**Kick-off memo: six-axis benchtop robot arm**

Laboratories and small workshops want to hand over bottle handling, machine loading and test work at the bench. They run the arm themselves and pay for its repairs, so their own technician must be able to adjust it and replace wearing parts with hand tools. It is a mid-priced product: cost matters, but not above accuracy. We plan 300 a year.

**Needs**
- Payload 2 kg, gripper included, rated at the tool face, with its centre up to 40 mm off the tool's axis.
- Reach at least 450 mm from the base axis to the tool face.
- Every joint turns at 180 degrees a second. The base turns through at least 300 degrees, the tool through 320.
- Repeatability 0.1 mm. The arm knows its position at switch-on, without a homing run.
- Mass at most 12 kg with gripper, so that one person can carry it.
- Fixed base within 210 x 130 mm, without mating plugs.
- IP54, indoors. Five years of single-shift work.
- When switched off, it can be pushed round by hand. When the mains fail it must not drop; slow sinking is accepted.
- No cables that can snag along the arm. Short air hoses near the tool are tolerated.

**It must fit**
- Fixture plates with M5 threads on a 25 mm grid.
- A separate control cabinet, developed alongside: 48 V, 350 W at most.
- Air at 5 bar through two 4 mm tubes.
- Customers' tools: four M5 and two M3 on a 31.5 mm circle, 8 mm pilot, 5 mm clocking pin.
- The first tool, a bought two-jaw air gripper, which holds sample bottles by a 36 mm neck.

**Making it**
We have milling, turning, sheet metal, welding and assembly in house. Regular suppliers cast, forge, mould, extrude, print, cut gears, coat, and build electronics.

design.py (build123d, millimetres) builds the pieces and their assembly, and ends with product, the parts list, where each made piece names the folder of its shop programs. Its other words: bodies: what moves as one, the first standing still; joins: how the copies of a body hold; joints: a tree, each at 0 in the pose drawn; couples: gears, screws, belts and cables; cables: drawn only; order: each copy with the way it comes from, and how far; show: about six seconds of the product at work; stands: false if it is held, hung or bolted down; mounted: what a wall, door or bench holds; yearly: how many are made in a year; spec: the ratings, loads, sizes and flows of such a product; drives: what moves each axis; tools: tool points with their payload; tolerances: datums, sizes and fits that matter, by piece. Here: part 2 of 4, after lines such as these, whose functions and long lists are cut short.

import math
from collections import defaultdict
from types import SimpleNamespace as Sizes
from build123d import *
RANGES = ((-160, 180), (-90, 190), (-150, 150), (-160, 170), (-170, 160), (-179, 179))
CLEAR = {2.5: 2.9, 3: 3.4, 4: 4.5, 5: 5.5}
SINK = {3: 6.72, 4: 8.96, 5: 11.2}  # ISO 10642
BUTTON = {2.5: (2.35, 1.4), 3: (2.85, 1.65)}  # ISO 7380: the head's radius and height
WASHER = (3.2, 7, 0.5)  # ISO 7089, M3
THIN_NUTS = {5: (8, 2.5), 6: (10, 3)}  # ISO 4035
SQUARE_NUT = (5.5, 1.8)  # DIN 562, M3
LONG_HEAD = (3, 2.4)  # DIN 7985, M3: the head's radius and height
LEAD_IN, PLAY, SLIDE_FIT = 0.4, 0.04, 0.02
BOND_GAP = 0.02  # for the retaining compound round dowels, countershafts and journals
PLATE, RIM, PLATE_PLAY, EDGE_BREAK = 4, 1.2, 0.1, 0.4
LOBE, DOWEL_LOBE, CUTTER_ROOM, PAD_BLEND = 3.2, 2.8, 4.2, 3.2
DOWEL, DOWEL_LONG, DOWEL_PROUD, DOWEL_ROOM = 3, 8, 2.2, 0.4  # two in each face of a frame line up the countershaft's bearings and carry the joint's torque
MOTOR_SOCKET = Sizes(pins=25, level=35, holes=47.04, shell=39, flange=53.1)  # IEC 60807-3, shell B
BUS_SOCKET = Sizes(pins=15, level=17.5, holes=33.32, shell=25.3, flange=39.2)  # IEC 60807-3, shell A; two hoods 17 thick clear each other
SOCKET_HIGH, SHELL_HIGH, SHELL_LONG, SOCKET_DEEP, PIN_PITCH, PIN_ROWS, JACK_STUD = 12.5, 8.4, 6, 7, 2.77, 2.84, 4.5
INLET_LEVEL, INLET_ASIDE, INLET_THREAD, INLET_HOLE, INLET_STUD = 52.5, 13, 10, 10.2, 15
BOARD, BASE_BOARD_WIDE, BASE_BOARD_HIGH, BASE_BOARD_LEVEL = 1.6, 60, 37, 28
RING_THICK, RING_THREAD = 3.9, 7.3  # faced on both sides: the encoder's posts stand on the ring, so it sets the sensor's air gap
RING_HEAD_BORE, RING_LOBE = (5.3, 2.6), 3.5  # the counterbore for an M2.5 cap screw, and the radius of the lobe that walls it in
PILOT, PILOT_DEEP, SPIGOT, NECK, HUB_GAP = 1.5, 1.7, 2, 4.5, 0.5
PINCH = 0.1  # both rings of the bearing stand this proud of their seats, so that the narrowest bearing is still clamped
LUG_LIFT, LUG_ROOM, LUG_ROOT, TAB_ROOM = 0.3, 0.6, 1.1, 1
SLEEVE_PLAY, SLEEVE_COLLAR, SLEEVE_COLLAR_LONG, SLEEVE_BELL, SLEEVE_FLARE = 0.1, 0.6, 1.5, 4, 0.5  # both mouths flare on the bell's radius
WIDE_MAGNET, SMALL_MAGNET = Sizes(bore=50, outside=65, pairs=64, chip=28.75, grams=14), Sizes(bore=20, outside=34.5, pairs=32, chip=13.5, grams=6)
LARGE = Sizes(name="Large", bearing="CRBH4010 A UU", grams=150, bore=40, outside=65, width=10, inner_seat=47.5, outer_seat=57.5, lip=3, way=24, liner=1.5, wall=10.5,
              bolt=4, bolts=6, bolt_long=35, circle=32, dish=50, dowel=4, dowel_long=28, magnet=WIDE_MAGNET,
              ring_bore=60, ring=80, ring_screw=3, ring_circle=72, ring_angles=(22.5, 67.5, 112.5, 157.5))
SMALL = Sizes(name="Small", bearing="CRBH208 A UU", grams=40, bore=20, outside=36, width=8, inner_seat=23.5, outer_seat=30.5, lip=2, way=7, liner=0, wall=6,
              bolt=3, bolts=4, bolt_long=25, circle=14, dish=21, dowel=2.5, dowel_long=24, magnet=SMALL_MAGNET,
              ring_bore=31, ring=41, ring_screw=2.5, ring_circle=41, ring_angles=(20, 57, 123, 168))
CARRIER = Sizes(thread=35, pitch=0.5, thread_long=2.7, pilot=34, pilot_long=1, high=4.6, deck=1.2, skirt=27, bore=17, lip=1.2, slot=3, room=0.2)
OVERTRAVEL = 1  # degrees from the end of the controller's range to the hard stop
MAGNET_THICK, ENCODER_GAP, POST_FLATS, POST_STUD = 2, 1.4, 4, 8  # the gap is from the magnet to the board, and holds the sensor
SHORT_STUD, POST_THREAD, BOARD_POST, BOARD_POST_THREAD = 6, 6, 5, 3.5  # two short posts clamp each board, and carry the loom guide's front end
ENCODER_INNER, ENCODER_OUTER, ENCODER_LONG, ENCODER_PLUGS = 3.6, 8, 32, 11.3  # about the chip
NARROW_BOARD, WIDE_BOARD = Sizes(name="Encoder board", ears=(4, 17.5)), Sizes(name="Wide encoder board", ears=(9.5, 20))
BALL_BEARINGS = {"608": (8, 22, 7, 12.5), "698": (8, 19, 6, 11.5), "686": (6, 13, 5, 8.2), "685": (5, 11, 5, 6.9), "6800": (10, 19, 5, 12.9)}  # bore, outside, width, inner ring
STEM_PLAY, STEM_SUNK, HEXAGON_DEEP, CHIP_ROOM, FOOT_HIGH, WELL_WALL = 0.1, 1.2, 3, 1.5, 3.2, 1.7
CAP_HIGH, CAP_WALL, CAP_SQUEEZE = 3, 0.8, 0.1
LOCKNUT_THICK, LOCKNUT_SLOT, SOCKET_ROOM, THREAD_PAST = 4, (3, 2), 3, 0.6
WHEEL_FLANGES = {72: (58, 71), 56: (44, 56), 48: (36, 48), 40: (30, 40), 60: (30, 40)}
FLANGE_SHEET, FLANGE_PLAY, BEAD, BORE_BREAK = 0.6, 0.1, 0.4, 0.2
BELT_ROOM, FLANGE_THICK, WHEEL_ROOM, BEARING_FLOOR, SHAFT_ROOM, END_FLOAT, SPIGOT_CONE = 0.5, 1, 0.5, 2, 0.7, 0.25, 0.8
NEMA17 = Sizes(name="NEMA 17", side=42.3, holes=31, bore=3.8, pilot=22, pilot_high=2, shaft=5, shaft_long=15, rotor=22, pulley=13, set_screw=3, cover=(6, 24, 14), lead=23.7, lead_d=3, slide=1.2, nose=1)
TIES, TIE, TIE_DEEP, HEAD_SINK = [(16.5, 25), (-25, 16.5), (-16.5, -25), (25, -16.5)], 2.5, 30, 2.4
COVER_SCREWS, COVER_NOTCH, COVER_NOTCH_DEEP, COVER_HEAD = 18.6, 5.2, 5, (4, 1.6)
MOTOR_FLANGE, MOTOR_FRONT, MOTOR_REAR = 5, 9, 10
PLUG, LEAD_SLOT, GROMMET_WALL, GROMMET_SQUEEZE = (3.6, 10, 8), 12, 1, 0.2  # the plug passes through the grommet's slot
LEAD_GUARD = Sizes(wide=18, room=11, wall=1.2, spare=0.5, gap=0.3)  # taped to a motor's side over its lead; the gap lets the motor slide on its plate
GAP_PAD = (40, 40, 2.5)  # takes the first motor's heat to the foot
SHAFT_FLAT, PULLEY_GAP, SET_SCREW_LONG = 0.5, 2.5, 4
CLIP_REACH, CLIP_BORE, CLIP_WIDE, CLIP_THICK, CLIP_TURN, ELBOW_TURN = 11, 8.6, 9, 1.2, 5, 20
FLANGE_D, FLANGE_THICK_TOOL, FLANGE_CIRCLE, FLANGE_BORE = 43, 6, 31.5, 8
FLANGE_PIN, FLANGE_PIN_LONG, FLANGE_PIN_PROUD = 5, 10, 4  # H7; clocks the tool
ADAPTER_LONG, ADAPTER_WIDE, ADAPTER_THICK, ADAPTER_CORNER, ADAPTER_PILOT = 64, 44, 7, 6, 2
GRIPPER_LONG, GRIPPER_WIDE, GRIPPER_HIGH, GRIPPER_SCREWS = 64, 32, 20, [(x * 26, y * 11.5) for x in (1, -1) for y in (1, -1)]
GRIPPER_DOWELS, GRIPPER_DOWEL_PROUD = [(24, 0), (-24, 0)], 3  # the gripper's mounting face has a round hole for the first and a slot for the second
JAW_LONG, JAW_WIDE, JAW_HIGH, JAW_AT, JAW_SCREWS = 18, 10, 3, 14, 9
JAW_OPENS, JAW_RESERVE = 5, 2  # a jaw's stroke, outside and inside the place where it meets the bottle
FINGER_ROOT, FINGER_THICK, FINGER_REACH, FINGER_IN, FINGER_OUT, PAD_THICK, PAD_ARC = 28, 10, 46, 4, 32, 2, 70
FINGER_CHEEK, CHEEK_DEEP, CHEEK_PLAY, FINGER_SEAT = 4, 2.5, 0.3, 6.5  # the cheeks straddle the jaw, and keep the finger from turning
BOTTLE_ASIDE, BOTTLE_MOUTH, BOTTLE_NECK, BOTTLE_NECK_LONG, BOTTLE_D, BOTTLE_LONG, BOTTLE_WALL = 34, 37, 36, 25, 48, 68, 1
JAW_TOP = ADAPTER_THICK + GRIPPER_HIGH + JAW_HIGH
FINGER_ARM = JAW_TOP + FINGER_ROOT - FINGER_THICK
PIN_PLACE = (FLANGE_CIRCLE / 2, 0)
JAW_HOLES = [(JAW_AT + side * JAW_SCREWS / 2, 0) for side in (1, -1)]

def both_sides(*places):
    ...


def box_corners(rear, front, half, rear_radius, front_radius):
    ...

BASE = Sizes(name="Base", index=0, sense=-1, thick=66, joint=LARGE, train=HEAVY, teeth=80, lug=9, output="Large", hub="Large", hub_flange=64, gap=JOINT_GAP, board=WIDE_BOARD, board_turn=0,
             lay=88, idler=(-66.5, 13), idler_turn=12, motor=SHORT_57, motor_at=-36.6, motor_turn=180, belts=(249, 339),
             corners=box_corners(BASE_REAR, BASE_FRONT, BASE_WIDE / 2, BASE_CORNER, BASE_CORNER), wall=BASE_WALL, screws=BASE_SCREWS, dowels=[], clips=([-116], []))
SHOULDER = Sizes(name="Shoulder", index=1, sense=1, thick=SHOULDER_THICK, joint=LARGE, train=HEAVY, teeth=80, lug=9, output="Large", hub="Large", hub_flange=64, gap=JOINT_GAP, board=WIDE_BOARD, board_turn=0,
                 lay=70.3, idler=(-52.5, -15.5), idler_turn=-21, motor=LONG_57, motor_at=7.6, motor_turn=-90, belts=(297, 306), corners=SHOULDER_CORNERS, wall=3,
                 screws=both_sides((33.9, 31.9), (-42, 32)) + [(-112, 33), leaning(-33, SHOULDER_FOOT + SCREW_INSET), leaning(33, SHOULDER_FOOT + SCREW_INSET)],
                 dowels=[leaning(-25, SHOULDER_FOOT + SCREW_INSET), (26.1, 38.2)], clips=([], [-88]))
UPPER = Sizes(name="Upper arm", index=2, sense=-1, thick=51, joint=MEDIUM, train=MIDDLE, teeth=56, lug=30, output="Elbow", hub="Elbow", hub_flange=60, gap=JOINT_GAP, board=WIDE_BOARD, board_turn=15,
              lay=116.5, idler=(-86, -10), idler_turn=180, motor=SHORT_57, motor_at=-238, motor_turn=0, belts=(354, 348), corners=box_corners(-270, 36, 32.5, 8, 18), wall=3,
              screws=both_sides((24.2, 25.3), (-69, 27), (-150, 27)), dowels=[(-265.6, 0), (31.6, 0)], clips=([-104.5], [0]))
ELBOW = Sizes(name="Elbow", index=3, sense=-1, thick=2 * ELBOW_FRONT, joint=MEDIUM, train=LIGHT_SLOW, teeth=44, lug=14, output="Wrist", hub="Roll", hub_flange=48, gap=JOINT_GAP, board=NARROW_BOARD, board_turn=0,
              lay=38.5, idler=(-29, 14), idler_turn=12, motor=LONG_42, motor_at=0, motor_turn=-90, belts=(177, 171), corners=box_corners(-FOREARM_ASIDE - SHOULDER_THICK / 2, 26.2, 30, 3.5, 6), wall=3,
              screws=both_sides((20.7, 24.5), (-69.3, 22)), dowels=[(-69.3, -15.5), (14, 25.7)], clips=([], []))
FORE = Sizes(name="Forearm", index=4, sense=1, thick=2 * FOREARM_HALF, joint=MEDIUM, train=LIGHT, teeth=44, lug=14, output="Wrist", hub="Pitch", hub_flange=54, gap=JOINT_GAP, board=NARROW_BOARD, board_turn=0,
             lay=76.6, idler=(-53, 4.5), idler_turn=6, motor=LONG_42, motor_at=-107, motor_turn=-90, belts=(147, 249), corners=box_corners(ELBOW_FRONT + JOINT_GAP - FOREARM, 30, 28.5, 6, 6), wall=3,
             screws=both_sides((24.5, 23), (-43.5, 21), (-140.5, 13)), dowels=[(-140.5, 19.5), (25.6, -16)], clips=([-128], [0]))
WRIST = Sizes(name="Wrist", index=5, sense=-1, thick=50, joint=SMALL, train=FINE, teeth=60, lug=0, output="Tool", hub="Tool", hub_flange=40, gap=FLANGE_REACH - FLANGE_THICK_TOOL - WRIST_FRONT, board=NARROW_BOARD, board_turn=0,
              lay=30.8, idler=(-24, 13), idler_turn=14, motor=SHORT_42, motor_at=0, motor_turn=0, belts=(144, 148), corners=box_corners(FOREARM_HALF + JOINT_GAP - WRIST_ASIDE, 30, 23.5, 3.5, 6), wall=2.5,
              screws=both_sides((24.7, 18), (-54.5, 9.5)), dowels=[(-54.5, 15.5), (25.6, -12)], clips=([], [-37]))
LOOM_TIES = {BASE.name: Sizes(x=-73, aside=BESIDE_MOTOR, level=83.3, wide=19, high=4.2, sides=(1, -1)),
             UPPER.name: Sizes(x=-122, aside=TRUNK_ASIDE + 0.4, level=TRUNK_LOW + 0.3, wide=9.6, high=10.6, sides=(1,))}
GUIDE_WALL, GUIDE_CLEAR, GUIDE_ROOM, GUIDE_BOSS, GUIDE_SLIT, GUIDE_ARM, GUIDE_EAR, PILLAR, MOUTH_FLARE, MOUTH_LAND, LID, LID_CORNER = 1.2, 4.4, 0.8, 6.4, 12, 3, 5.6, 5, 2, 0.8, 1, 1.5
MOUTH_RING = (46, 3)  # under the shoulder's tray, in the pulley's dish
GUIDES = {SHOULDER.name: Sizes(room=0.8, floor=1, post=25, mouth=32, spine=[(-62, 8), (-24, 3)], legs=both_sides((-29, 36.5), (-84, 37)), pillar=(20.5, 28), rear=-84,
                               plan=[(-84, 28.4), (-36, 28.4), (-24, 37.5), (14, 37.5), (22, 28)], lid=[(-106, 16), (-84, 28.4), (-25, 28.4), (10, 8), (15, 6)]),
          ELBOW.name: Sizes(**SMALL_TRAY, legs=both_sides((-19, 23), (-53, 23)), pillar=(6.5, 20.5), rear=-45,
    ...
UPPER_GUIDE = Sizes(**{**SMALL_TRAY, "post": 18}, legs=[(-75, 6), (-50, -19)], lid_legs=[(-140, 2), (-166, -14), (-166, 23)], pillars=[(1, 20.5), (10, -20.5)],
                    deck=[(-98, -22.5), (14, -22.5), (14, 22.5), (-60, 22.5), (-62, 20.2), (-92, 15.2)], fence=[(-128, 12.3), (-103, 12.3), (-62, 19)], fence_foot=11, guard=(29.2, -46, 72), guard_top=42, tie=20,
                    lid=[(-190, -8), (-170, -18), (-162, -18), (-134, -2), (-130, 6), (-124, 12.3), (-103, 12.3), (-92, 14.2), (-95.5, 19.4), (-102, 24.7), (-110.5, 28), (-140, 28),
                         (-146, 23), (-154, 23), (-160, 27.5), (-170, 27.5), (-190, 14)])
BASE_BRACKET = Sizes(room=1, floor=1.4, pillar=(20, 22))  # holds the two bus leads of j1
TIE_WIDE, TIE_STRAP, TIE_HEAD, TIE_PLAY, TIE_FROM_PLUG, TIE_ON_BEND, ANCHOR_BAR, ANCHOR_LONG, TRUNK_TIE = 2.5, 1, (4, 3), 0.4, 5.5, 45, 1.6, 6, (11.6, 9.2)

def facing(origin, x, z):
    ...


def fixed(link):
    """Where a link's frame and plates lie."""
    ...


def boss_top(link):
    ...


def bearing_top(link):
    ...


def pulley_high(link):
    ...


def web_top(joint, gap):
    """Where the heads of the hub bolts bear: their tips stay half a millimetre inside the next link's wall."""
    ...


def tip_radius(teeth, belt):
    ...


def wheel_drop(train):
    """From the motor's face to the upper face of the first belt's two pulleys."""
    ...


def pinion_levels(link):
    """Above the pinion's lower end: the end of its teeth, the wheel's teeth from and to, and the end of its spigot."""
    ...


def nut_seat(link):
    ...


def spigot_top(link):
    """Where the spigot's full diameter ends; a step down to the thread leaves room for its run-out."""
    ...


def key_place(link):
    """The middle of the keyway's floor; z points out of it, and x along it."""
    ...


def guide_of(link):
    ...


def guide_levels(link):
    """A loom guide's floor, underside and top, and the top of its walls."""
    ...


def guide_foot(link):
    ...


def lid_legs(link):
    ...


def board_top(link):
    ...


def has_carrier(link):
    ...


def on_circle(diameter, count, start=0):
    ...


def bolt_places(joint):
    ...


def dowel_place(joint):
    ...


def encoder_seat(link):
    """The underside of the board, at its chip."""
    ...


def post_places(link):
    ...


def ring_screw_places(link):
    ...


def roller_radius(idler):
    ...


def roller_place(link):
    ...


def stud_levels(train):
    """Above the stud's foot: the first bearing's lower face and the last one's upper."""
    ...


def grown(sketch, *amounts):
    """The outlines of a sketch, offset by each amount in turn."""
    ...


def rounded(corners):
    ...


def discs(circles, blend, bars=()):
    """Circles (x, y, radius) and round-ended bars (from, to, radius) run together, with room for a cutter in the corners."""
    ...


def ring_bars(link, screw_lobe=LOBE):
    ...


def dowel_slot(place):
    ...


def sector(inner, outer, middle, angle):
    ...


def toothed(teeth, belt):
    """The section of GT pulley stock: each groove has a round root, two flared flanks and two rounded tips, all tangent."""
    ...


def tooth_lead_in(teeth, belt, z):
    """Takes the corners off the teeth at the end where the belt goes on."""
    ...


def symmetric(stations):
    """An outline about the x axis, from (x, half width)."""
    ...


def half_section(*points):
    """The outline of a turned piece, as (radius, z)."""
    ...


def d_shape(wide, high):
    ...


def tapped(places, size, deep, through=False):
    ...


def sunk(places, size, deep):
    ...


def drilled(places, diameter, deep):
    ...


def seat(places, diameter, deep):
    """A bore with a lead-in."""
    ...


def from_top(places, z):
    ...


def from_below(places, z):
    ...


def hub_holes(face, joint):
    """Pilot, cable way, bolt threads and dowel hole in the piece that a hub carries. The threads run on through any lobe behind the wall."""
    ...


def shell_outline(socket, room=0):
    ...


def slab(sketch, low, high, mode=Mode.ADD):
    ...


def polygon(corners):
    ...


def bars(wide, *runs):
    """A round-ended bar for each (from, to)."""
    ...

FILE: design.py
def upright(places, diameter, low, high):
    with Locations(from_top(places, low)):
        Cylinder(diameter / 2, high - low, align=(Align.CENTER, Align.CENTER, Align.MIN))


def cut_mouth(link):
    """The hole over the hub flares toward the loom, and is open toward the encoder board."""
    (low, floor, _), r = guide_levels(link), guide_of(link).mouth / 2
    drilled([Pos(0, 0, floor)], 2 * r, floor - low + MOUTH_RING[1])
    with Locations((0, 0, low + MOUTH_LAND)):
        Cone(r, r + MOUTH_FLARE, floor - low - MOUTH_LAND, align=(Align.CENTER, Align.CENTER, Align.MIN), mode=Mode.SUBTRACT)
    if link is not SHOULDER:
        with Locations(Pos(0, 0, low) * Rot(0, 0, link.board_turn)):
            Box(2 * r, GUIDE_SLIT, floor - low, align=(Align.MIN, Align.CENTER, Align.MIN), mode=Mode.SUBTRACT)


def add_anchor(spot, bar, tall):
    """A bar for a cable tie, standing on z = 0 of spot over a window for the strap; bar: its width and height."""
    with Locations(spot):
        Box(ANCHOR_LONG, bar[0], tall, align=(Align.CENTER, Align.CENTER, Align.MIN))
        with Locations((0, 0, tall - bar[1])):
            Box(TIE_WIDE + TIE_PLAY, bar[0], TIE_STRAP + TIE_PLAY / 2, align=(Align.CENTER, Align.CENTER, Align.MAX), mode=Mode.SUBTRACT)


def add_front(link, pillars):
    """The anchors of the bus leads, and two arms that reach over the encoder board onto its posts."""
    low, ear = guide_levels(link)[0], board_top(link) + BOARD_POST
    for grip in lead_grips(link):
        under = grip.position.Z - low
        add_anchor(grip * Pos(0, (BUS + ANCHOR_BAR) / 2, -under), (ANCHOR_BAR, BUS), under + BUS / 2)
    upright(pillars, PILLAR, low, ear)
    slab(bars(PILLAR, *zip(pillars, post_places(link))), ear, ear + GUIDE_ARM)
    upright(post_places(link), GUIDE_EAR, ear, ear + GUIDE_ARM)
    drilled(from_top(post_places(link), ear + GUIDE_ARM), CLEAR[2.5], GUIDE_ARM)


def make_loom_guide(link):
    """An open tray; its collar goes round the wheel's hub."""
    guide, (low, floor, high), foot, collar = GUIDES[link.name], guide_levels(link), guide_foot(link), link.train.wheel_hub + 2 * GUIDE_ROOM
    inside = [(x, half - GUIDE_WALL) for x, half in guide.plan]
    behind = (inside[0][0] - GUIDE_BOSS, inside[0][1])
    plan, lanes, bay = symmetric(guide.plan), symmetric([behind, *inside]), symmetric([behind, (guide.rear, behind[1])])
    lugs = bars(PILLAR, *[((x, y), (x, 0)) for x, y in guide.legs])
    with BuildPart() as tray:
        slab(plan, low, high)
        slab(lugs, low, high)
        slab(lanes, floor, high, Mode.SUBTRACT)
        slab(bay, low, floor, Mode.SUBTRACT)
        upright(guide.legs, GUIDE_BOSS, foot, high)
        upright([(-link.lay, 0)], collar + 2 * GUIDE_WALL, low, high)
        if guide.spine:
            slab(symmetric(guide.spine), floor, high)
            upright([(0, 0)], MOUTH_RING[0], low - MOUTH_RING[1], low)
        drilled([Pos(-link.lay, 0, high)], collar, high - low)
        drilled(from_top(guide.legs, high), CLEAR[2.5], high - foot)
        if guide.mouth:
            cut_mouth(link)
        add_front(link, both_sides(guide.pillar))
    return tray.part


def make_upper_guide():
    """A deck over the second belt, with a fence along that belt and a guard round the wheel."""
    guide, (low, floor, high), foot, (inner, start, end) = UPPER_GUIDE, guide_levels(UPPER), guide_foot(UPPER), UPPER_GUIDE.guard
    deck, fence = polygon(guide.deck), polygon(guide.fence + [(x, y + GUIDE_WALL) for x, y in guide.fence[::-1]])
    guard = Pos(-UPPER.lay, 0) * sector(inner, inner + GUIDE_WALL, (start + end) / 2, end - start)
    rims = deck - symmetric([(-UPPER.lay, guide.deck[2][1] - GUIDE_WALL), (guide.deck[2][0], guide.deck[2][1] - GUIDE_WALL)])
    tie = trunk_grip()
    with BuildPart() as piece:
        slab(deck, low, floor)
        slab(rims, floor, high)
        slab(fence, guide.fence_foot, low)
        drilled([Pos(-UPPER.lay, 0, high)], 2 * inner, high - foot)
        slab(guard, low, guide.guard_top)
        with Locations(encoder_seat(UPPER) * Pos(-ENCODER_INNER - GUIDE_ROOM, 0)):
            Box(ENCODER_LONG, 2 * ENCODER_LONG, 2 * GUIDE_CLEAR + BOARD_POST, align=(Align.MIN, Align.CENTER, Align.CENTER), mode=Mode.SUBTRACT)
        upright(guide.legs, GUIDE_BOSS, foot, floor)
        drilled(from_top(guide.legs, floor), CLEAR[2.5], floor - foot)
        cut_mouth(UPPER)
        under = tie.position.Z - floor
        add_anchor(tie * Pos(0, 0, -under), (TRUNK_TIE[0], ANCHOR_BAR), under - TRUNK_TIE[1] / 2)
        add_front(UPPER, guide.pillars)
    return piece.part


def make_lead_bracket():
    (low, floor, _), ear, pillars = guide_levels(BASE), board_top(BASE) + BOARD_POST, both_sides(BASE_BRACKET.pillar)
    feet = bars(PILLAR, *[(tuple((grip * Pos(0, BUS)).position)[:2], pillar) for grip, pillar in zip(lead_grips(BASE), pillars)])
    with BuildPart() as bracket:
        slab(feet, low, floor)
        slab(bars(PILLAR, post_places(BASE)), ear, ear + GUIDE_ARM)
        add_front(BASE, pillars)
    return bracket.part


def lid_outline(link):
    sheet = polygon(UPPER_GUIDE.lid) if link is UPPER else symmetric(GUIDES[link.name].lid) + bars(GUIDE_BOSS, *[((x, y), (x, 0)) for x, y in lid_legs(link)])
    edge = grown(sheet, -LID_CORNER, 2 * LID_CORNER, -LID_CORNER)
    with BuildSketch() as lid:
        add(edge)
        with Locations(lid_legs(link)):
            Circle(CLEAR[2.5] / 2, mode=Mode.SUBTRACT)
        if link is not UPPER:
            with Locations((-link.lay, 0)):
                Circle(link.train.wheel_hub / 2 + GUIDE_ROOM + GUIDE_WALL / 2, mode=Mode.SUBTRACT)
    return lid.sketch


def make_guide_lid(link):
    edge = lid_outline(link)
    with BuildPart() as lid:
        extrude(edge, LID, dir=(0, 0, 1))
    return lid.part


def make_lead_guard(motor):
    """Closes the lead in between the plate and the motor's lead cover; drawn where it sits on the motor."""
    face, guard, from_back = motor.face, LEAD_GUARD, (Align.MIN, Align.CENTER, Align.MIN)
    back, out = face.side / 2 - 0.4, face.lead + max(face.lead_d, PLUG[0]) / 2 + guard.spare
    with BuildPart() as piece:
        with Locations((back, 0, guard.gap)):
            Box(out + guard.wall - back, guard.wide, motor.long - face.cover[2] - 2 * guard.gap, align=from_back)
        fillet(piece.edges().filter_by(Axis.Z).group_by(Axis.X)[-1], 1)
        with Locations((back, 0, 0)):
            Box(out - back, guard.room, motor.long, align=from_back, mode=Mode.SUBTRACT)
            Box(0.4 + guard.gap, guard.wide, MOTOR_FRONT + guard.gap, align=from_back, mode=Mode.SUBTRACT)
    return piece.part


def hub_profile(link):
    """From the pilot that enters the next link to the spigot that enters the pulley."""
    joint, c, end = link.joint, LEAD_IN, boss_top(link) + SPIGOT
    fit, flange, seal, start, shoulder = (joint.bore - PLAY) / 2, link.hub_flange / 2, joint.outer_seat / 2 - 0.3, -link.gap - PILOT, joint.lip + PINCH
    return [(fit - c, start), (fit, start + c), (fit, -link.gap), (flange - c, -link.gap), (flange, -link.gap + c), (flange, -HUB_GAP - c), (flange - c, -HUB_GAP),
            (seal, -HUB_GAP), (seal, joint.lip - HUB_GAP), (joint.inner_seat / 2, joint.lip - HUB_GAP), (joint.inner_seat / 2, shoulder), (joint.bore / 2, shoulder),
            (joint.bore / 2, end - SPIGOT), (fit, end - SPIGOT + c), (fit, end - c), (fit - c, end)]


def hub_bore(link):
    """From the spigot's end: the recess for the sleeve's collar, and the cable way. The last hub is solid, and closes the wrist."""
    profile, way = hub_profile(link), link.joint.way / 2
    start, end, recess = profile[0][1], profile[-1][1], way + SLEEVE_COLLAR
    return [(recess, end), (recess, end - SLEEVE_COLLAR_LONG), (way, end - SLEEVE_COLLAR_LONG), (way, start)] if link.joint.liner else [(0, end), (0, start)]


def make_hub(link):
    joint, profile = link.joint, hub_profile(link)
    start, end = profile[0][1], profile[-1][1]
    section = half_section(*profile, *hub_bore(link))
    with BuildPart() as hub:
        revolve(section, Axis.Z)
        drilled(from_top(bolt_places(joint), end), CLEAR[joint.bolt], end - start)
        drilled(from_top([dowel_place(joint)], end), joint.dowel + BOND_GAP, end - start)
    return hub.part


def tab_angle(link):
    """The stop tab fills what the lug's travel leaves of the circle."""
    low, high = RANGES[link.index]
    return 360 - (high - low) - 2 * OVERTRAVEL - link.lug


def ring_opening(link):
    joint = link.joint
    tab = link.lug and sector(joint.inner_seat / 2 + TAB_ROOM, joint.ring_bore / 2 + 1, 180, tab_angle(link))
    with BuildSketch() as opening:
        Circle(joint.ring_bore / 2)
        if link.lug:
            add(tab, mode=Mode.SUBTRACT)
    return opening.sketch


def ring_outline(link):
    return discs([(0, 0, link.joint.ring / 2)], PAD_BLEND, ring_bars(link, RING_LOBE))


def make_retaining_ring(link):
    """Clamps the bearing's outer ring; its tab is the joint's hard stop. The screws' heads lie flush under the pulley."""
    edge, opening, screws = ring_outline(link), ring_opening(link), from_top(ring_screw_places(link), RING_THICK)
    with BuildPart() as ring:
        extrude(edge, RING_THICK, dir=(0, 0, 1))
        extrude(opening, RING_THICK, dir=(0, 0, 1), mode=Mode.SUBTRACT)
        if link.joint is LARGE:
            sunk(screws, 3, RING_THICK)
        else:
            with Locations(screws):
                CounterBoreHole(CLEAR[2.5] / 2, RING_HEAD_BORE[0] / 2, RING_HEAD_BORE[1], RING_THICK)
        drilled(from_top(post_places(link), RING_THICK), CLEAR[2.5], RING_THICK)
    return ring.part


def lug_radius(joint):
    return joint.ring_bore / 2 - LUG_ROOM


def neck_outline(link):
    """The pulley's neck with the lug that meets the stop tab."""
    lug = sector(link.joint.bore / 2, lug_radius(link.joint), 0, link.lug)
    with BuildSketch() as neck:
        Circle(link.joint.inner_seat / 2)
        add(lug)
        fillet([corner for corner in neck.vertices() if corner.X > 0 and abs(Vector(corner).length - link.joint.inner_seat / 2) < 0.01], LUG_ROOT)
    return neck.sketch


def carrier_seat(link):
    """From the pulley's face: room for the magnet, the thread, its run-out and the pilot."""
    top, r, pilot = pulley_high(link) - MAGNET_THICK, CARRIER.thread / 2, CARRIER.pilot / 2
    mouth, core, floor = r + CARRIER.room / 2, r - CARRIER.pitch / 2, top - CARRIER.high
    return [(mouth + LEAD_IN, pulley_high(link)), (mouth, pulley_high(link) - LEAD_IN), (mouth, top), (r, top), (r, top - CARRIER.thread_long), (core, top - CARRIER.thread_long),
            (core, floor + CARRIER.pilot_long + core - pilot), (pilot, floor + CARRIER.pilot_long), (pilot, floor)]

def carrier_outside():
    """From the lip that centres the magnet to the end that seats in the pulley; z = 0 is the magnet's seat."""
    lip, r, pilot, c = (SMALL_MAGNET.bore - 2 * BOND_GAP) / 2, CARRIER.thread / 2, (CARRIER.pilot - PLAY) / 2, 0.3
    return [(lip - 0.2, CARRIER.lip), (lip, CARRIER.lip - 0.2), (lip, 0), (r - c, 0), (r, -c), (r, c - CARRIER.thread_long), (r - c, -CARRIER.thread_long), (pilot, -CARRIER.thread_long),
            (pilot, c - CARRIER.high), (pilot - c, -CARRIER.high)]


def carrier_inside():
    """From that end: room for the bolts' heads, and the bore."""
    return [(CARRIER.skirt / 2, -CARRIER.high), (CARRIER.skirt / 2, -CARRIER.deck), (CARRIER.bore / 2, -CARRIER.deck), (CARRIER.bore / 2, CARRIER.lip - LEAD_IN), (CARRIER.bore / 2 + LEAD_IN, CARRIER.lip)]


def make_magnet_carrier():
    section = half_section(*carrier_outside(), *carrier_inside())
    with BuildPart() as carrier:
        revolve(section, Axis.Z)
        with Locations((0, 0, CARRIER.room)):
            Box(CARRIER.thread, CARRIER.slot, CARRIER.lip, align=(Align.CENTER, Align.CENTER, Align.MIN), mode=Mode.SUBTRACT)
    return carrier.part


def make_output_pulley(link):
    """z = 0 is the face that clamps the bearing's inner ring."""
    joint, high, web = link.joint, pulley_high(link), web_top(link.joint, link.gap) - bearing_top(link)
    rim, lead_in, neck = toothed(link.teeth, link.train.belt), tooth_lead_in(link.teeth, link.train.belt, high), link.lug and neck_outline(link)
    pocket = half_section((0, high), *carrier_seat(link), (0, carrier_seat(link)[-1][1]))
    with BuildPart() as pulley:
        extrude(Pos(0, 0, NECK) * rim, high - NECK, dir=(0, 0, 1))
        revolve(lead_in, Axis.Z, mode=Mode.SUBTRACT)
        Cylinder(joint.inner_seat / 2, NECK, align=(Align.CENTER, Align.CENTER, Align.MIN))
        if link.lug:
            extrude(Pos(0, 0, LUG_LIFT) * neck, NECK - LUG_LIFT, dir=(0, 0, 1))
        if has_carrier(link):
            revolve(pocket, Axis.Z, mode=Mode.SUBTRACT)
        else:
            seat([Pos(0, 0, high)], joint.magnet.outside + 0.1, MAGNET_THICK)
        drilled([Pos(0, 0, high)], joint.dish, high - web)
        seat([Rot(180, 0, 0)], joint.bore, SPIGOT)
        drilled([Pos(0, 0, high)], joint.way, high)
        drilled(from_top(bolt_places(joint), web), CLEAR[joint.bolt], web)
        drilled(from_top([dowel_place(joint)], web), joint.dowel, web)
    return pulley.part


def spigot_profile(link):
    """From the end that meets the head bearing's inner ring to the teeth."""
    train, (teeth, _, _, end) = link.train, pinion_levels(link)
    spigot, top = (train.spigot - SLIDE_FIT) / 2, spigot_top(link)
    thread = min(train.nut.thread / 2, spigot)
    step = [(thread, top), (spigot - LEAD_IN, top), (spigot, top - LEAD_IN)] if spigot > thread else []
    return [(train.collar / 2, end), (thread, end - SPIGOT_CONE), *step, (spigot, teeth)]


def key_outline(key):
    with BuildSketch() as slot:
        SlotOverall(key.long, key.wide)
    return slot.sketch


def make_pinion(link):
    """Carries the wheel on its spigot, so that the countershaft inside it takes no torque."""
    train, (teeth, _, _, end) = link.train, pinion_levels(link)
    rim, lead_in, spigot = toothed(train.pinion, train.belt), tooth_lead_in(train.pinion, train.belt, teeth), half_section((0, end), *spigot_profile(link), (0, teeth))
    keyway = key_place(link) * key_outline(train.key)
    with BuildPart() as pinion:
        extrude(rim, teeth, dir=(0, 0, 1))
        revolve(lead_in, Axis.Z, mode=Mode.SUBTRACT)
        revolve(spigot, Axis.Z)
        drilled([Pos(0, 0, end)], train.shaft + BOND_GAP, end)
        seat([Rot(180, 0, 0)], train.shaft + BOND_GAP, teeth)
        extrude(keyway, train.key.wide, dir=(1, 0, 0), mode=Mode.SUBTRACT)
    return pinion.part


def wheel_underside(link):
    """From the hub's end to the face that the flange lies on."""
    (foot, low, _, _), hub, step = pinion_levels(link), link.train.wheel_hub / 2, WHEEL_FLANGES[link.train.wheel][0] / 2
    return [(hub - 0.3, foot), (hub, foot + 0.3), (hub, low - FLANGE_THICK), (step, low - FLANGE_THICK), (step, low)]


def wheel_bore(link):
    """From the upper face: the locknut's recess, and the bore."""
    (foot, _, high, _), recess, bore = pinion_levels(link), (link.train.nut.outside + SOCKET_ROOM) / 2, link.train.spigot / 2
    return [(recess + LEAD_IN, high), (recess, high - LEAD_IN), (recess, nut_seat(link)), (bore, nut_seat(link)), (bore, foot + BORE_BREAK), (bore + BORE_BREAK, foot)]


def make_wheel(link, staked=True):
    """Drawn where it sits on the pinion. The edge of its step is staked over the flange, on which the belt is laid."""
    train, key, (foot, low, high, _), under = link.train, link.train.key, pinion_levels(link), wheel_underside(link)
    teeth, lead_in, (step, face) = toothed(train.wheel, train.first), tooth_lead_in(train.wheel, train.first, high), under[3]
    hub, bore = half_section((0, foot), *under, (0, low)), half_section((0, high), *wheel_bore(link), (0, foot))
    bead = half_section((step, face), (step + BEAD, face), (step + BEAD, face + BEAD), (step, face + BEAD))
    groove = half_section((step - BEAD, face), (step - 2 * BEAD, face + BEAD), (step - 3 * BEAD, face))
    with BuildPart() as wheel:
        extrude(Pos(0, 0, low) * teeth, high - low, dir=(0, 0, 1))
        revolve(lead_in, Axis.Z, mode=Mode.SUBTRACT)
        revolve(hub, Axis.Z)
        revolve(bore, Axis.Z, mode=Mode.SUBTRACT)
        Box(train.spigot / 2 + key.hub, key.wide, high, align=(Align.MIN, Align.CENTER, Align.MIN), mode=Mode.SUBTRACT)
        if staked:
            revolve(groove, Axis.Z, mode=Mode.SUBTRACT)
            revolve(bead, Axis.Z)
    return wheel.part


def wheel_flange_outline(train):
    bore, outside = WHEEL_FLANGES[train.wheel]
    with BuildSketch() as ring:
        Circle(outside / 2)
        Circle((bore + FLANGE_PLAY) / 2, mode=Mode.SUBTRACT)
    return ring.sketch


def make_wheel_flange(train):
    ring = wheel_flange_outline(train)
    with BuildPart() as flange:
        extrude(ring, FLANGE_SHEET, dir=(0, 0, 1))
    return flange.part


def flange_profile(train):
    return [(train.collar / 2, 0), (train.collar / 2, NECK - FLANGE_THICK), (train.flange / 2, NECK - FLANGE_THICK), (train.flange / 2, NECK - 0.3), (train.flange / 2 - 0.3, NECK)]


def make_belt_flange(train):
    """Keeps the belt on the pinion, and spaces the pinion from its bearing."""
    bore = (train.shaft + 0.05) / 2
    section = half_section((bore + 0.3, 0), *flange_profile(train), (bore, NECK), (bore, 0.3))
    with BuildPart() as flange:
        revolve(section, Axis.Z)
    return flange.part


def journal_profile(train):
    """From the journal's end, just under the last bearing's face, to the foot."""
    (bore, _, _, inner), (low, high) = BALL_BEARINGS[train.idler.bearing], stud_levels(train)
    shoulder, journal, end, c = inner / 2 - 0.3, (bore - BOND_GAP) / 2, high - 0.2, 0.3
    return [(journal - c, end), (journal, end - c), (journal, low), (shoulder, low), (shoulder, FOOT_HIGH)]


def stem_profile(link):
    """From the stem's end to the foot's rim."""
    idler, end, c = link.train.idler, STEM_SUNK - boss_top(link), 0.5
    stem = idler.stem / 2
    return [(stem - c, end), (stem, end + c), (stem, 0), (idler.foot / 2, 0), (idler.foot / 2, FOOT_HIGH)]


def make_idler_stud(link):
    """z = 0 is the foot's seat; the stem lies on the axis, and the journal beside it."""
    idler, lower, upper = link.train.idler, stem_profile(link), journal_profile(link.train)
    stem, journal = half_section((0, lower[0][1]), *lower, (0, FOOT_HIGH)), Pos(idler.throw, 0) * half_section((0, upper[0][1]), *upper, (0, FOOT_HIGH))
    with BuildPart() as stud:
        revolve(stem, Axis.Z)
        revolve(journal, Axis((idler.throw, 0, 0), (0, 0, 1)))
        drilled(from_below([(0, 0)], lower[0][1]), idler.socket, HEXAGON_DEEP + CHIP_ROOM)
        with BuildSketch(Plane.XY.offset(lower[0][1])):
            RegularPolygon((idler.socket + PLAY) / 2, 6, major_radius=False)
        extrude(amount=HEXAGON_DEEP, mode=Mode.SUBTRACT)
    return stud.part


def sleeve_long(joint):
    """From the inside of the next link's wall to the top of the bolts' heads."""
    return joint.bolt_long + joint.bolt + 0.5


def sleeve_start(link):
    return web_top(link.joint, link.gap) + link.joint.bolt - sleeve_long(link.joint)


def sleeve_profile(link):
    """The outside, from the end in the next link's wall."""
    out, long, c = link.joint.way / 2 - SLEEVE_PLAY, sleeve_long(link.joint), 0.15
    top = boss_top(link) + SPIGOT - sleeve_start(link)
    collar, low = out + SLEEVE_COLLAR, top - SLEEVE_COLLAR_LONG
    return [(out - c, 0), (out, c), (out, low), (collar, low), (collar, top), (out, top), (out, long - c), (out - c, long)]


def sleeve_bore(link):
    """From the end in the next link's wall: the rim and the root of each bell mouth."""
    bore, long, bell = link.joint.way / 2 - link.joint.liner, sleeve_long(link.joint), math.sqrt(SLEEVE_FLARE * (2 * SLEEVE_BELL - SLEEVE_FLARE))
    return [(bore + SLEEVE_FLARE, 0), (bore, bell), (bore, long - bell), (bore + SLEEVE_FLARE, long)]


def make_cable_sleeve(link):
    """Lines the way through pulley, hub and wall, so that the loom rubs on rounded plastic. Its collar is shut in between hub and pulley."""
    low_rim, low_root, root, rim = sleeve_bore(link)
    with BuildPart() as sleeve:
        with BuildSketch(Plane.XZ):
            with BuildLine():
                Polyline(low_rim, *sleeve_profile(link), rim)
                Line(low_root, root)
                TangentArc(root, rim, tangent=(0, 1))
                TangentArc(low_root, low_rim, tangent=(0, -1))
            make_face()
        revolve(axis=Axis.Z)
    return sleeve.part


def encoder_outline(sizes):
    x, y = sizes.ears
    with BuildSketch() as board:
        with Locations(((ENCODER_OUTER - ENCODER_INNER) / 2, 0)):
            RectangleRounded(ENCODER_INNER + ENCODER_OUTER, ENCODER_LONG, 1)
        for side in (1, -1):
            with Locations(Pos(x, side * y) * Rot(0, 0, side * math.degrees(math.atan2(y - ENCODER_PLUGS, x - NARROW_BOARD.ears[0]))) * Pos(-LOBE, 0)):
                SlotCenterToCenter(2 * LOBE, 2 * LOBE + 0.2)
    return grown(board.sketch, 1, -1)


def make_encoder_board(sizes):
    edge = encoder_outline(sizes)
    with BuildPart() as board:
        extrude(edge, BOARD, dir=(0, 0, 1))
        drilled(from_top(both_sides(sizes.ears), BOARD), 2.7, BOARD)
    return board.part


def socket_pins(socket):
    """Pin 1 first, as seen from outside."""
    upper = (socket.pins + 1) // 2
    return [((k - (count - 1) / 2) * PIN_PITCH, row * PIN_ROWS / 2) for count, row in ((upper, 1), (upper - 1, -1)) for k in range(count)]


def base_board_holes():
    return [(side * socket.holes / 2, socket.level - BASE_BOARD_LEVEL) for socket in (MOTOR_SOCKET, BUS_SOCKET) for side in (1, -1)]


def make_connector_board():
    """Takes the two D connectors' pins to keyed headers for the loom"""
    with BuildPart() as board:
        with BuildSketch():
            RectangleRounded(BASE_BOARD_WIDE, BASE_BOARD_HIGH, 2)
        extrude(amount=BOARD)
        drilled(from_top(base_board_holes(), BOARD), 3.2, BOARD)
    return board.part


# ================================================================ tool
def make_tool_flange():
    """z = 0 is the face on the hub; tools sit on the face below."""
    r, c, low = FLANGE_D / 2, LEAD_IN, -FLANGE_THICK_TOOL
    section = half_section((0, low), (r - c, low), (r, low + c), (r, -c), (r - c, 0), (0, 0))
    with BuildPart() as flange:
        revolve(section, Axis.Z)
        hub_holes(Pos(0, 0, 0), SMALL)
        tapped(from_top(on_circle(FLANGE_CIRCLE, 4, 45), 0), 5, FLANGE_THICK_TOOL, through=True)
        tapped(from_top(on_circle(FLANGE_CIRCLE, 2, 90), 0), 3, FLANGE_THICK_TOOL, through=True)
        drilled(from_top([PIN_PLACE], 0), FLANGE_PIN, FLANGE_THICK_TOOL)
    return flange.part


def adapter_outline():
    return rounded(box_corners(-ADAPTER_LONG / 2, ADAPTER_LONG / 2, ADAPTER_WIDE / 2, ADAPTER_CORNER, ADAPTER_CORNER))


def make_gripper_adapter():
    edge = adapter_outline()
    with BuildPart() as adapter:
        extrude(edge, ADAPTER_THICK, dir=(0, 0, 1))
        chamfer(adapter.edges().group_by(Axis.Z)[0] + adapter.edges().group_by(Axis.Z)[-1], EDGE_BREAK)
        Cylinder((FLANGE_BORE - PLAY) / 2, 2 * ADAPTER_PILOT)
        chamfer(adapter.edges().group_by(Axis.Z)[0], LEAD_IN)
        sunk(from_top(on_circle(FLANGE_CIRCLE, 4, 45), ADAPTER_THICK), 5, ADAPTER_THICK)
        tapped(from_top(GRIPPER_SCREWS, ADAPTER_THICK), 3, ADAPTER_THICK, through=True)
        drilled(from_top([PIN_PLACE], ADAPTER_THICK), FLANGE_PIN + BOND_GAP, ADAPTER_THICK)
        drilled(from_top(GRIPPER_DOWELS, ADAPTER_THICK), DOWEL + BOND_GAP, ADAPTER_THICK)
    return adapter.part


def make_finger(side):
    """side: 1 for the left finger, -1 for the right."""
    half = JAW_WIDE / 2 + FINGER_CHEEK
    with BuildPart() as finger:
        with BuildSketch(Plane.XY.offset(JAW_TOP - CHEEK_DEEP)):
            with Locations((JAW_AT, 0)):
                RectangleRounded(JAW_LONG + 2, 2 * half, 2)
        extrude(amount=FINGER_ROOT + CHEEK_DEEP)
        with Locations((JAW_AT, 0, JAW_TOP)):
            Box(2 * JAW_LONG, JAW_WIDE + CHEEK_PLAY, CHEEK_DEEP, align=(Align.CENTER, Align.CENTER, Align.MAX), mode=Mode.SUBTRACT)
        with BuildSketch(Plane.XY.offset(FINGER_ARM)):
            with Locations((FINGER_IN, -half)):
                RectangleRounded(FINGER_OUT - FINGER_IN, FINGER_REACH + half, 2, align=Align.MIN)
            with Locations((0, BOTTLE_ASIDE)):
                Circle(BOTTLE_NECK / 2 + PAD_THICK, mode=Mode.SUBTRACT)
        extrude(amount=FINGER_THICK)
        with Locations(*from_top(JAW_HOLES, JAW_TOP + FINGER_ROOT)):
            CounterBoreHole(CLEAR[3] / 2, WASHER[1] / 2 + 0.3, FINGER_ROOT - FINGER_SEAT, FINGER_ROOT)
        if side < 0:
            mirror(about=Plane.YZ, mode=Mode.REPLACE)
    return finger.part


def make_grip_pad():
    section = half_section((BOTTLE_NECK / 2 - 0.2, 0), (BOTTLE_NECK / 2 + PAD_THICK, 0), (BOTTLE_NECK / 2 + PAD_THICK, FINGER_THICK), (BOTTLE_NECK / 2 - 0.2, FINGER_THICK))
    with BuildPart() as pad:
        revolve(Rot(0, 0, -PAD_ARC / 2) * section, Axis.Z, PAD_ARC)
    return pad.part


def make_bottle():
    neck, r, w, shoulder = BOTTLE_NECK / 2, BOTTLE_D / 2, BOTTLE_WALL, BOTTLE_NECK_LONG + 9
    bead = FINGER_ARM - BOTTLE_MOUTH
    section = half_section((neck - w, 0), (neck, 0), (neck, 2), (neck + 1.2, 3), (neck, 4), (neck, 6), (neck + 1.2, 7), (neck, 8), (neck, bead - 2), (neck + 1.8, bead - 2), (neck + 1.8, bead), (neck, bead),
                           (neck, BOTTLE_NECK_LONG), (r - 3, shoulder - 5), (r, shoulder), (r, BOTTLE_LONG - 3), (r - 3, BOTTLE_LONG), (0, BOTTLE_LONG), (0, BOTTLE_LONG - w),
                           (r - 3.4, BOTTLE_LONG - w), (r - w, BOTTLE_LONG - 3.4), (r - w, shoulder + 0.3), (r - 3.7, shoulder - 4.2), (neck - w, BOTTLE_NECK_LONG + 0.6))
    with BuildPart() as bottle:
        revolve(section, Axis.Z)
    return bottle.part


# ================================================================ bought parts
def revolved(*points):
    section = half_section(*points)
    with BuildPart() as piece:
        revolve(section, Axis.Z)
    return piece.part


def tube(bore, outside, long):
    return revolved((bore / 2, 0), (outside / 2, 0), (outside / 2, long), (bore / 2, long))


def make_screw(standard, size, long):
    """The head's bearing face is z = 0 (a countersunk head's top)."""
    r, tip = size / 2, size / 10
    shank = [(0, -long), (r - tip, -long), (r, -long + tip)]
    if standard == "ISO10642":
        head, top, key = [(r, r - SINK[size] / 2), (SINK[size] / 2, 0)], 0, {3: 2, 4: 2.5, 5: 3}[size]
    elif standard == "ISO4762":
        rim = {2.5: 2.25, 3: 2.75, 4: 3.5}[size]
        head, top, key = [(r, 0), (rim, 0), (rim, size - tip), (rim - tip, size)], size, {2.5: 2, 3: 2.5, 4: 3}[size]
    elif standard == "ISO7380":
        rim, top = BUTTON[size]
        head, key = [(r, 0), (rim, 0), (rim, 0.15 * top), (0.9 * rim, 0.4 * top), (0.45 * rim, top)], {2.5: 1.5, 3: 2}[size]
    elif standard in ("ISO7045", "DIN7985"):
        rim, top = LONG_HEAD if standard == "DIN7985" else {2.5: (2.5, 2.1), 3: (2.8, 2.4)}[size]
        head, key = [(r, 0), (rim, 0), (rim, 0.45 * top), (0.57 * rim, top)], 0
    else:
        head, top, key = [(r, 0)], 0, size / 2
    section = half_section(*shank, *head, (0, top))
    with BuildPart() as screw:
        revolve(section, Axis.Z)
        with BuildSketch(Plane.XY.offset(top)):
            if key:
                RegularPolygon(key / 2, 6, major_radius=False)
            else:
                Rectangle(size, 0.6)
                Rectangle(0.6, size)
        extrude(amount=-0.4 * size, mode=Mode.SUBTRACT)
    return screw.part


def make_dowel(size, long):
    c = size / 10
    return revolved((0, 0), (size / 2 - c, 0), (size / 2, c), (size / 2, long - c), (size / 2 - c, long), (0, long))


def make_hexagon(flats, long, stud=(0, 0), hole=(0, 0), nose=(0, 0)):
    """Standoffs, jack screws, nuts and air fittings: a hexagon on z = 0, a stud below it, a round nose above it and a hole from the top."""
    with BuildPart() as piece:
        with BuildSketch():
            RegularPolygon(flats / 2, 6, major_radius=False)
        extrude(amount=long)
        if stud[0]:
            Cylinder(stud[0] / 2, stud[1], align=(Align.CENTER, Align.CENTER, Align.MAX))
        if nose[0]:
            Cylinder(nose[0] / 2, long + nose[1], align=(Align.CENTER, Align.CENTER, Align.MIN))
        if hole[0]:
            drilled([Pos(0, 0, long + nose[1])], *hole)
    return piece.part


def make_air_fitting(flats, long, stud):
    body = make_hexagon(flats, long, stud, (4, long + 4), (flats - 3, 5))
    with BuildPart() as fitting:
        add(body)
        drilled([Pos(0, 0, long)], 2.5, long + stud[1])
        if stud[0] == INLET_THREAD:
            drilled([Pos(0, 0, -stud[1]) * Rot(180, 0, 0)], 4, 8)
    return fitting.part


def make_hose_elbow():
    with BuildPart() as elbow:
        Cylinder(3.5, 8, align=(Align.CENTER, Align.CENTER, Align.MIN))
        Cylinder(2.5, 3, align=(Align.CENTER, Align.CENTER, Align.MAX))
        with Locations(Pos(3.5, 0, 5) * Rot(0, 90, 0)):
            Cylinder(2.6, 7)
            Cylinder(1, 7, mode=Mode.SUBTRACT)
        drilled([Pos(0, 0, -3) * Rot(180, 0, 0)], 2, 9)
    return elbow.part


def make_roller_inner(joint):
    bore, pitch, step, w = joint.bore / 2, (joint.inner_seat + joint.outer_seat) / 4, joint.inner_seat / 2, joint.width
    return revolved((bore + 0.3, 0), (step, 0), (step, 0.5), (pitch, 0.5), (pitch, w - 0.5), (step, w - 0.5), (step, w), (bore + 0.3, w), (bore, w - 0.3), (bore, 0.3))


def make_roller_outer(joint):
    out, pitch, step, w = joint.outside / 2, (joint.inner_seat + joint.outer_seat) / 4, joint.outer_seat / 2, joint.width
    return revolved((out - 0.3, 0), (step, 0), (step, 0.5), (pitch, 0.5), (pitch, w - 0.5), (step, w - 0.5), (step, w), (out - 0.3, w), (out, w - 0.3), (out, 0.3))


def raceway(number):
    _, _, width, inner = BALL_BEARINGS[number]
    return [(inner / 2, 0), (inner / 2, width / 2 - 1), (inner / 2 - 0.5, width / 2 - 1), (inner / 2 - 0.5, width / 2 + 1), (inner / 2, width / 2 + 1), (inner / 2, width)]


def make_ball_inner(number):
    bore, _, width, _ = BALL_BEARINGS[number]
    return revolved((bore / 2, 0), *raceway(number), (bore / 2, width))


def make_ball_outer(number):
    _, outside, width, _ = BALL_BEARINGS[number]
    return revolved((outside / 2 - 0.3, 0), (outside / 2, 0.3), (outside / 2, width - 0.3), (outside / 2 - 0.3, width), *raceway(number)[::-1])


def motor_section(face, stack):
    with BuildSketch() as section:
        Rectangle(face.side - 0.8 * stack, face.side - 0.8 * stack)
        if face is NEMA17:
            chamfer(section.vertices(), 6 if stack else 3.4)
            fillet(section.vertices(), 2)
        else:
            chamfer(section.vertices(), 9)
            with GridLocations(face.holes, face.holes, 2, 2):
                Circle(4.6, mode=Mode.SUBTRACT)
    return section.sketch


def make_motor(motor):
    """The face is z = 0 and the shaft points to -z; the lead cover is on +x."""
    face, long = motor.face, motor.long
    cap, stack, (out, wide, high) = motor_section(face, False), motor_section(face, True), face.cover
    with BuildPart() as case:
        extrude(stack, long, dir=(0, 0, 1))
        extrude(cap, MOTOR_FRONT, dir=(0, 0, 1))
        extrude(Pos(0, 0, long) * cap, MOTOR_REAR, dir=(0, 0, -1))
        Cylinder(face.pilot / 2, face.pilot_high, align=(Align.CENTER, Align.CENTER, Align.MAX))
        with BuildSketch(Plane.XY.offset(long - high)) as cover:
            with Locations((face.side / 2 + out / 2 - 0.5, 0)):
                Trapezoid(wide, out + 1, 65 if face is NEMA17 else 85, rotation=-90)
            fillet(cover.vertices().group_by(Axis.X)[-1], 2.5)
        extrude(amount=high - 0.5)
        with Locations((face.lead, 0, long - high)):
            Box(*PLUG[:2], 2 * (PLUG[2] - 2), mode=Mode.SUBTRACT)
        holes = both_sides((face.holes / 2, face.holes / 2), (-face.holes / 2, face.holes / 2))
        if face is NEMA17:
            with Locations(from_top(holes, long)):
                CounterBoreHole(face.bore / 2, LONG_HEAD[0] + 0.2, motor.sink, long)
        else:
            with BuildSketch():
                RectangleRounded(face.side, face.side, 5)
            extrude(amount=MOTOR_FLANGE)
            drilled(from_top(holes, MOTOR_FLANGE), face.bore, MOTOR_FLANGE)
            with Locations(from_top(TIES, long)):
                CounterBoreHole(TIE / 2, TIE + 0.1, HEAD_SINK, TIE_DEEP)
            with Locations([Pos(face.side / 2 + out - COVER_NOTCH_DEEP, side * COVER_SCREWS / 2, long - high / 2) * Rot(0, 90, 0) for side in (1, -1)]):
                Cylinder(COVER_NOTCH / 2, COVER_NOTCH_DEEP, align=(Align.CENTER, Align.CENTER, Align.MIN), mode=Mode.SUBTRACT)
                Cylinder(COVER_HEAD[0] / 2, COVER_HEAD[1], align=(Align.CENTER, Align.CENTER, Align.MIN))
        with Locations((0, 0, long / 2)):
            Cylinder(face.rotor / 2 + 0.3, long - MOTOR_FRONT - MOTOR_REAR + 2, mode=Mode.SUBTRACT)
        with Locations((0, 0, long)):
            CounterBoreHole(face.shaft / 2, face.shaft / 2 + 1.7, 2, long + face.pilot_high)
    return case.part


def make_rotor(motor):
    face, r = motor.face, motor.face.shaft / 2
    section = half_section((0, -face.shaft_long), (r - LEAD_IN, -face.shaft_long), (r, LEAD_IN - face.shaft_long), (r, MOTOR_FRONT), (face.rotor / 2, MOTOR_FRONT),
                           (face.rotor / 2, motor.long - MOTOR_REAR), (r, motor.long - MOTOR_REAR), (r, motor.long - 1), (0, motor.long - 1))
    with BuildPart() as rotor:
        revolve(section, Axis.Z)
        with Locations((r - SHAFT_FLAT, 0, -face.pilot_high - 0.5)):
            Box(2, face.shaft, face.shaft_long, align=(Align.MIN, Align.CENTER, Align.MAX), mode=Mode.SUBTRACT)
    return rotor.part


def set_screw_places(face, train):
    """Where the two screws enter a motor pulley's hub; the first bears on the shaft's flat."""
    drop = (wheel_drop(train) - FLANGE_THICK + PULLEY_GAP) / 2
    return [Rot(0, 0, turn) * Pos(face.pulley / 2, 0, -drop) * Rot(0, 90, 0) for turn in (0, 90)]


def make_motor_pulley(face, train):
    """Drawn where it sits on the motor's shaft. Its free end has a cone in place of a flange, and goes into the belt."""
    drop, wide, tips = wheel_drop(train), train.first_width + BELT_ROOM + face.nose, tip_radius(train.motor_teeth, train.first)
    teeth, nose = toothed(train.motor_teeth, train.first), half_section((tips - face.nose, -drop - wide), (tips + face.nose, -drop - wide), (tips + face.nose, 2 * face.nose - drop - wide))
    with BuildPart() as pulley:
        extrude(Pos(0, 0, -drop) * teeth, wide, dir=(0, 0, -1))
        revolve(nose, Axis.Z, mode=Mode.SUBTRACT)
        with Locations((0, 0, -drop)):
            Cylinder(face.pulley / 2, drop - PULLEY_GAP, align=(Align.CENTER, Align.CENTER, Align.MIN))
            Cylinder(train.motor_flange / 2, FLANGE_THICK, align=(Align.CENTER, Align.CENTER, Align.MIN))
        drilled([Pos(0, 0, 0)], face.shaft, drop + wide)
        drilled(set_screw_places(face, train), face.set_screw, (face.pulley - face.shaft) / 2 + 1)
    return pulley.part


def make_locknut(nut):
    ring = tube(nut.thread, nut.outside, LOCKNUT_THICK)
    with BuildPart() as locknut:
        add(ring)
        with PolarLocations(nut.outside / 2, 4):
            Box(2 * LOCKNUT_SLOT[1], LOCKNUT_SLOT[0], 2 * LOCKNUT_THICK, mode=Mode.SUBTRACT)
    return locknut.part


def make_square_nut():
    flats, thick = SQUARE_NUT
    with BuildPart() as nut:
        Box(flats, flats, thick, align=(Align.CENTER, Align.CENTER, Align.MIN))
        drilled([Pos(0, 0, thick)], 3, thick)
    return nut.part


def make_key(key):
    slot = key_outline(key)
    with BuildPart() as piece:
        extrude(slot, key.wide)
    return piece.part


def make_well_cap(idler):
    out = idler.well / 2 + CAP_SQUEEZE
    return revolved((0, 0), (out, 0), (out, CAP_HIGH), (out - CAP_WALL, CAP_HIGH), (out - CAP_WALL, CAP_WALL), (0, CAP_WALL))


def make_thin_nut(size):
    flats, thick = THIN_NUTS[size]
    return make_hexagon(flats, thick, hole=(size, thick))


def make_grommet(face):
    with BuildPart() as grommet:
        with BuildSketch():
            SlotOverall(LEAD_SLOT + 2 * GROMMET_SQUEEZE, face.lead_d + 2 * (GROMMET_WALL + GROMMET_SQUEEZE), rotation=90)
            Circle(face.lead_d / 2, mode=Mode.SUBTRACT)
        extrude(amount=PLATE)
    return grommet.part


def make_gap_pad():
    with BuildPart() as pad:
        Box(*GAP_PAD, align=(Align.CENTER, Align.CENTER, Align.MIN))
    return pad.part


def side_wall(link):
    return link.corners[0][1] - link.wall


def make_loom_tie(link):
    """A cable tie round a bundle that lies along x, on its adhesive mount; the two are drawn as one"""
    bundle = LOOM_TIES[link.name]
    wide, high, stand = bundle.wide, bundle.high, side_wall(link) - bundle.aside
    with BuildPart() as tie:
        Box(10, 10, 1.5, align=(Align.CENTER, Align.CENTER, Align.MIN))
        with BuildSketch(Plane.YZ):
            Rectangle(4, stand, align=(Align.CENTER, Align.MIN))
            with Locations((0, stand)):
                RectangleRounded(wide + 1.6, high + 1.6, 2.3)
                RectangleRounded(wide, high, 1.5, mode=Mode.SUBTRACT)
        extrude(amount=1.8, both=True)
    return tie.part


def make_plug():
    with BuildPart() as plug:
        Box(*PLUG, align=(Align.CENTER, Align.CENTER, Align.MIN))
    return plug.part


def make_belt(wheels, belt, width):
    """wheels: (x, y, radius) in turn, anticlockwise; an idler on the belt's back has a negative radius. The teeth are drawn on the free runs only"""
    def side(out):
        radii = [r + out if r > 0 else r - belt.back + out for _, _, r in wheels]
        runs = []
        for k, (x, y, _) in enumerate(wheels):
            n = (k + 1) % len(wheels)
            here, there = Vector(x, y), Vector(*wheels[n][:2])
            way = (there - here).normalized().rotate(Axis.Z, math.degrees(math.asin((radii[k] - radii[n]) / (there - here).length)))
            right = way.rotate(Axis.Z, -90)
            runs.append((here + right * radii[k], there + right * radii[n], way))
        with BuildSketch() as area:
            with BuildLine():
                for k, (start, end, way) in enumerate(runs):
                    Line(start, end)
                    TangentArc(end, runs[(k + 1) % len(runs)][0], tangent=way)
            make_face()
        return area.sketch, runs

    (back, _), (inner, runs) = side(belt.back), side(0)
    teeth = [start + way * (belt.pitch * k) + way.rotate(Axis.Z, 90) * (belt.deep - belt.root - 0.05) for start, end, way in runs for k in range(1, int((end - start).length / belt.pitch) + 1)]
    teeth = [at for at in teeth if all((at - Vector(x, y)).length > r + belt.root + 0.05 for x, y, r in wheels)]
    with BuildPart() as band:
        with BuildSketch():
            add(back)
            add(inner, mode=Mode.SUBTRACT)
            with Locations(teeth):
                Circle(belt.root - 0.05)
        extrude(amount=width)
    return band.part


def make_first_belt(link):
    train = link.train
    return make_belt([(0, 0, tip_radius(train.wheel, train.first)), (abs(link.motor_at + link.lay), 0, tip_radius(train.motor_teeth, train.first))], train.first, train.first_width)


def make_second_belt(link):
    train = link.train
    wheels = [(0, 0, tip_radius(link.teeth, train.belt)), (-link.lay, 0, tip_radius(train.pinion, train.belt))]
    wheels.insert(1 if link.idler[1] > 0 else 2, (*roller_place(link), -roller_radius(train.idler)))
    return make_belt(wheels, train.belt, train.width)


def make_socket(socket):
    """A D connector for a board; its flange's front is z = 0."""
    shell, hollow, ends = shell_outline(socket), d_shape(socket.shell, SHELL_HIGH), [(side * socket.holes / 2, 0) for side in (1, -1)]
    with BuildPart() as plug:
        with BuildSketch():
            RectangleRounded(socket.flange, SOCKET_HIGH, 1)
        extrude(amount=-0.8)
        extrude(shell, SOCKET_DEEP, dir=(0, 0, -1))
        extrude(shell - hollow, SHELL_LONG, dir=(0, 0, 1))
        with Locations(ends):
            Cylinder(2.6, SOCKET_DEEP, align=(Align.CENTER, Align.CENTER, Align.MAX))
        with Locations(socket_pins(socket)):
            Cylinder(0.5, SHELL_LONG - 0.8, align=(Align.CENTER, Align.CENTER, Align.MIN))
        drilled(from_top(ends, 0), 3, SOCKET_DEEP)
    return plug.part

def make_tube_clip():
    """A P-clip: its eye lies along x, at -y of its screw."""
    with BuildPart() as clip:
        with BuildSketch():
            with Locations((0, -CLIP_REACH / 2)):
                Rectangle(CLIP_WIDE, CLIP_REACH)
            Circle(CLIP_WIDE / 2)
        extrude(amount=2 * CLIP_THICK)
        with Locations(Pos(0, -CLIP_REACH, CLIP_BORE / 2 + CLIP_THICK) * Rot(0, 90, 0)):
            Cylinder(CLIP_BORE / 2 + CLIP_THICK, CLIP_WIDE)
            Cylinder(CLIP_BORE / 2, CLIP_WIDE, mode=Mode.SUBTRACT)
        drilled([Pos(0, 0, 2 * CLIP_THICK)], CLEAR[3], 2 * CLIP_THICK)
    return clip.part


def make_cable_tie():
    """Round two tubes that lie along z."""
    with BuildPart() as tie:
        with BuildSketch():
            SlotOverall(10.1, 6, rotation=90)
            with Locations((4, 0)):
                Rectangle(3.5, 4)
            SlotOverall(8.1, 4, rotation=90, mode=Mode.SUBTRACT)
        extrude(amount=1.25, both=True)
    return tie.part


def make_strap(wide, high):
    """A cable tie, pulled tight round a bundle that lies along x and the bar beside it; its head is on top."""
    with BuildPart() as tie:
        with BuildSketch(Plane.YZ):
            RectangleRounded(wide + 2 * TIE_STRAP, high + 2 * TIE_STRAP, TIE_STRAP)
            with Locations((wide / 2 + TIE_STRAP, high / 2)):
                Rectangle(*TIE_HEAD, align=(Align.MAX, Align.MIN))
            Rectangle(wide, high, mode=Mode.SUBTRACT)
        extrude(amount=TIE_WIDE / 2, both=True)
    return tie.part


def jaw_section(play):
    top = ADAPTER_THICK + GRIPPER_HIGH
    with BuildSketch(Plane.YZ) as section:
        with Locations((0, top - 5)):
            Rectangle(JAW_WIDE + 4 + play, 4 + play)
        with Locations((0, top - 5)):
            Rectangle(JAW_WIDE + play, 5 + JAW_HIGH, align=(Align.CENTER, Align.MIN))
    return section.sketch


GRIPPER_PORTS = [facing((-GRIPPER_LONG / 2, y, ADAPTER_THICK + z), (0, 0, 1), (-1, 0, 0)) for y, z in ((5, 4), (-5, 10))]


def make_gripper():
    way, oblong = jaw_section(0.06), dowel_slot(GRIPPER_DOWELS[1])
    with BuildPart() as body:
        with Locations((0, 0, ADAPTER_THICK)):
            Box(GRIPPER_LONG, GRIPPER_WIDE, GRIPPER_HIGH, align=(Align.CENTER, Align.CENTER, Align.MIN))
        chamfer(body.edges().filter_by(Axis.X), 1)
        for side in (1, -1):
            extrude(Pos(side * (JAW_AT - JAW_LONG / 2 - JAW_RESERVE), 0, 0) * way, JAW_RESERVE + JAW_LONG + JAW_OPENS, dir=(side, 0, 0), mode=Mode.SUBTRACT)
        with Locations(*from_top(GRIPPER_SCREWS, ADAPTER_THICK + GRIPPER_HIGH)):
            CounterBoreHole(CLEAR[3] / 2, 3, 6, GRIPPER_HIGH)
        drilled(GRIPPER_PORTS, 5, 4.5)
        drilled(from_below(GRIPPER_DOWELS[:1], ADAPTER_THICK), DOWEL, GRIPPER_DOWEL_PROUD + 1)
        extrude(Pos(0, 0, ADAPTER_THICK) * oblong, GRIPPER_DOWEL_PROUD + 1, dir=(0, 0, 1), mode=Mode.SUBTRACT)
    return body.part


def make_jaw():
    way = jaw_section(0)
    with BuildPart() as jaw:
        extrude(Pos(JAW_AT - JAW_LONG / 2, 0, 0) * way, JAW_LONG, dir=(1, 0, 0))
        drilled(from_top(JAW_HOLES, JAW_TOP), 3, 6.5)
    return jaw.part


# ================================================================ where every copy lies, what it moves with, and the order of assembly
# Plates and connector flanges are set in liquid gasket, and screws in thread locker
BODY = ("base", "shoulder", "upper arm", "elbow", "forearm", "wrist", "flange")
FLIP = Rot(180, 0, 0)
places, bodies, joins = defaultdict(list), defaultdict(list), []


def place(piece, body, *spots):
    names = []
    for spot in spots:
        places[piece].append(spot)
        names.append(f"{piece}-{len(places[piece])}")
    bodies[body] += names
    return names


def way(frame, x=0, y=0, z=1):
    return [round(v, 6) for v in (frame * Pos(x, y, z)).position - frame.position]


def point(frame, x=0, y=0, z=0):
    return [round(v, 3) for v in (frame * Pos(x, y, z)).position]


def put(names, frame, side=1, travel=130):
    """The copies come along the z of frame, from that side."""
    return {"put": names, "from": way(frame, z=side), "travel": travel}


def group(name, steps, frame, side=1, travel=130):
    return [{"group": name, "steps": steps}, put(["@" + name], frame, side, travel)]


def join(how, first, *others):
    joins.extend([first[0], other, how] for names in others for other in names)


def within(frame, spots):
    return [frame * spot for spot in spots]


def ring_name(link):
    return {ELBOW.name: "Wrist", FORE.name: "Wrist", WRIST.name: "Tool"}.get(link.name, link.name) + " retaining ring"


def ball_bearing(link, number, z):
    spot = fixed(link) * Pos(-link.lay, 0, z)
    return place(f"Bearing {number} outer ring", BODY[link.index], spot), place(f"Bearing {number} inner ring", f"j{link.index + 1} countershaft", spot)
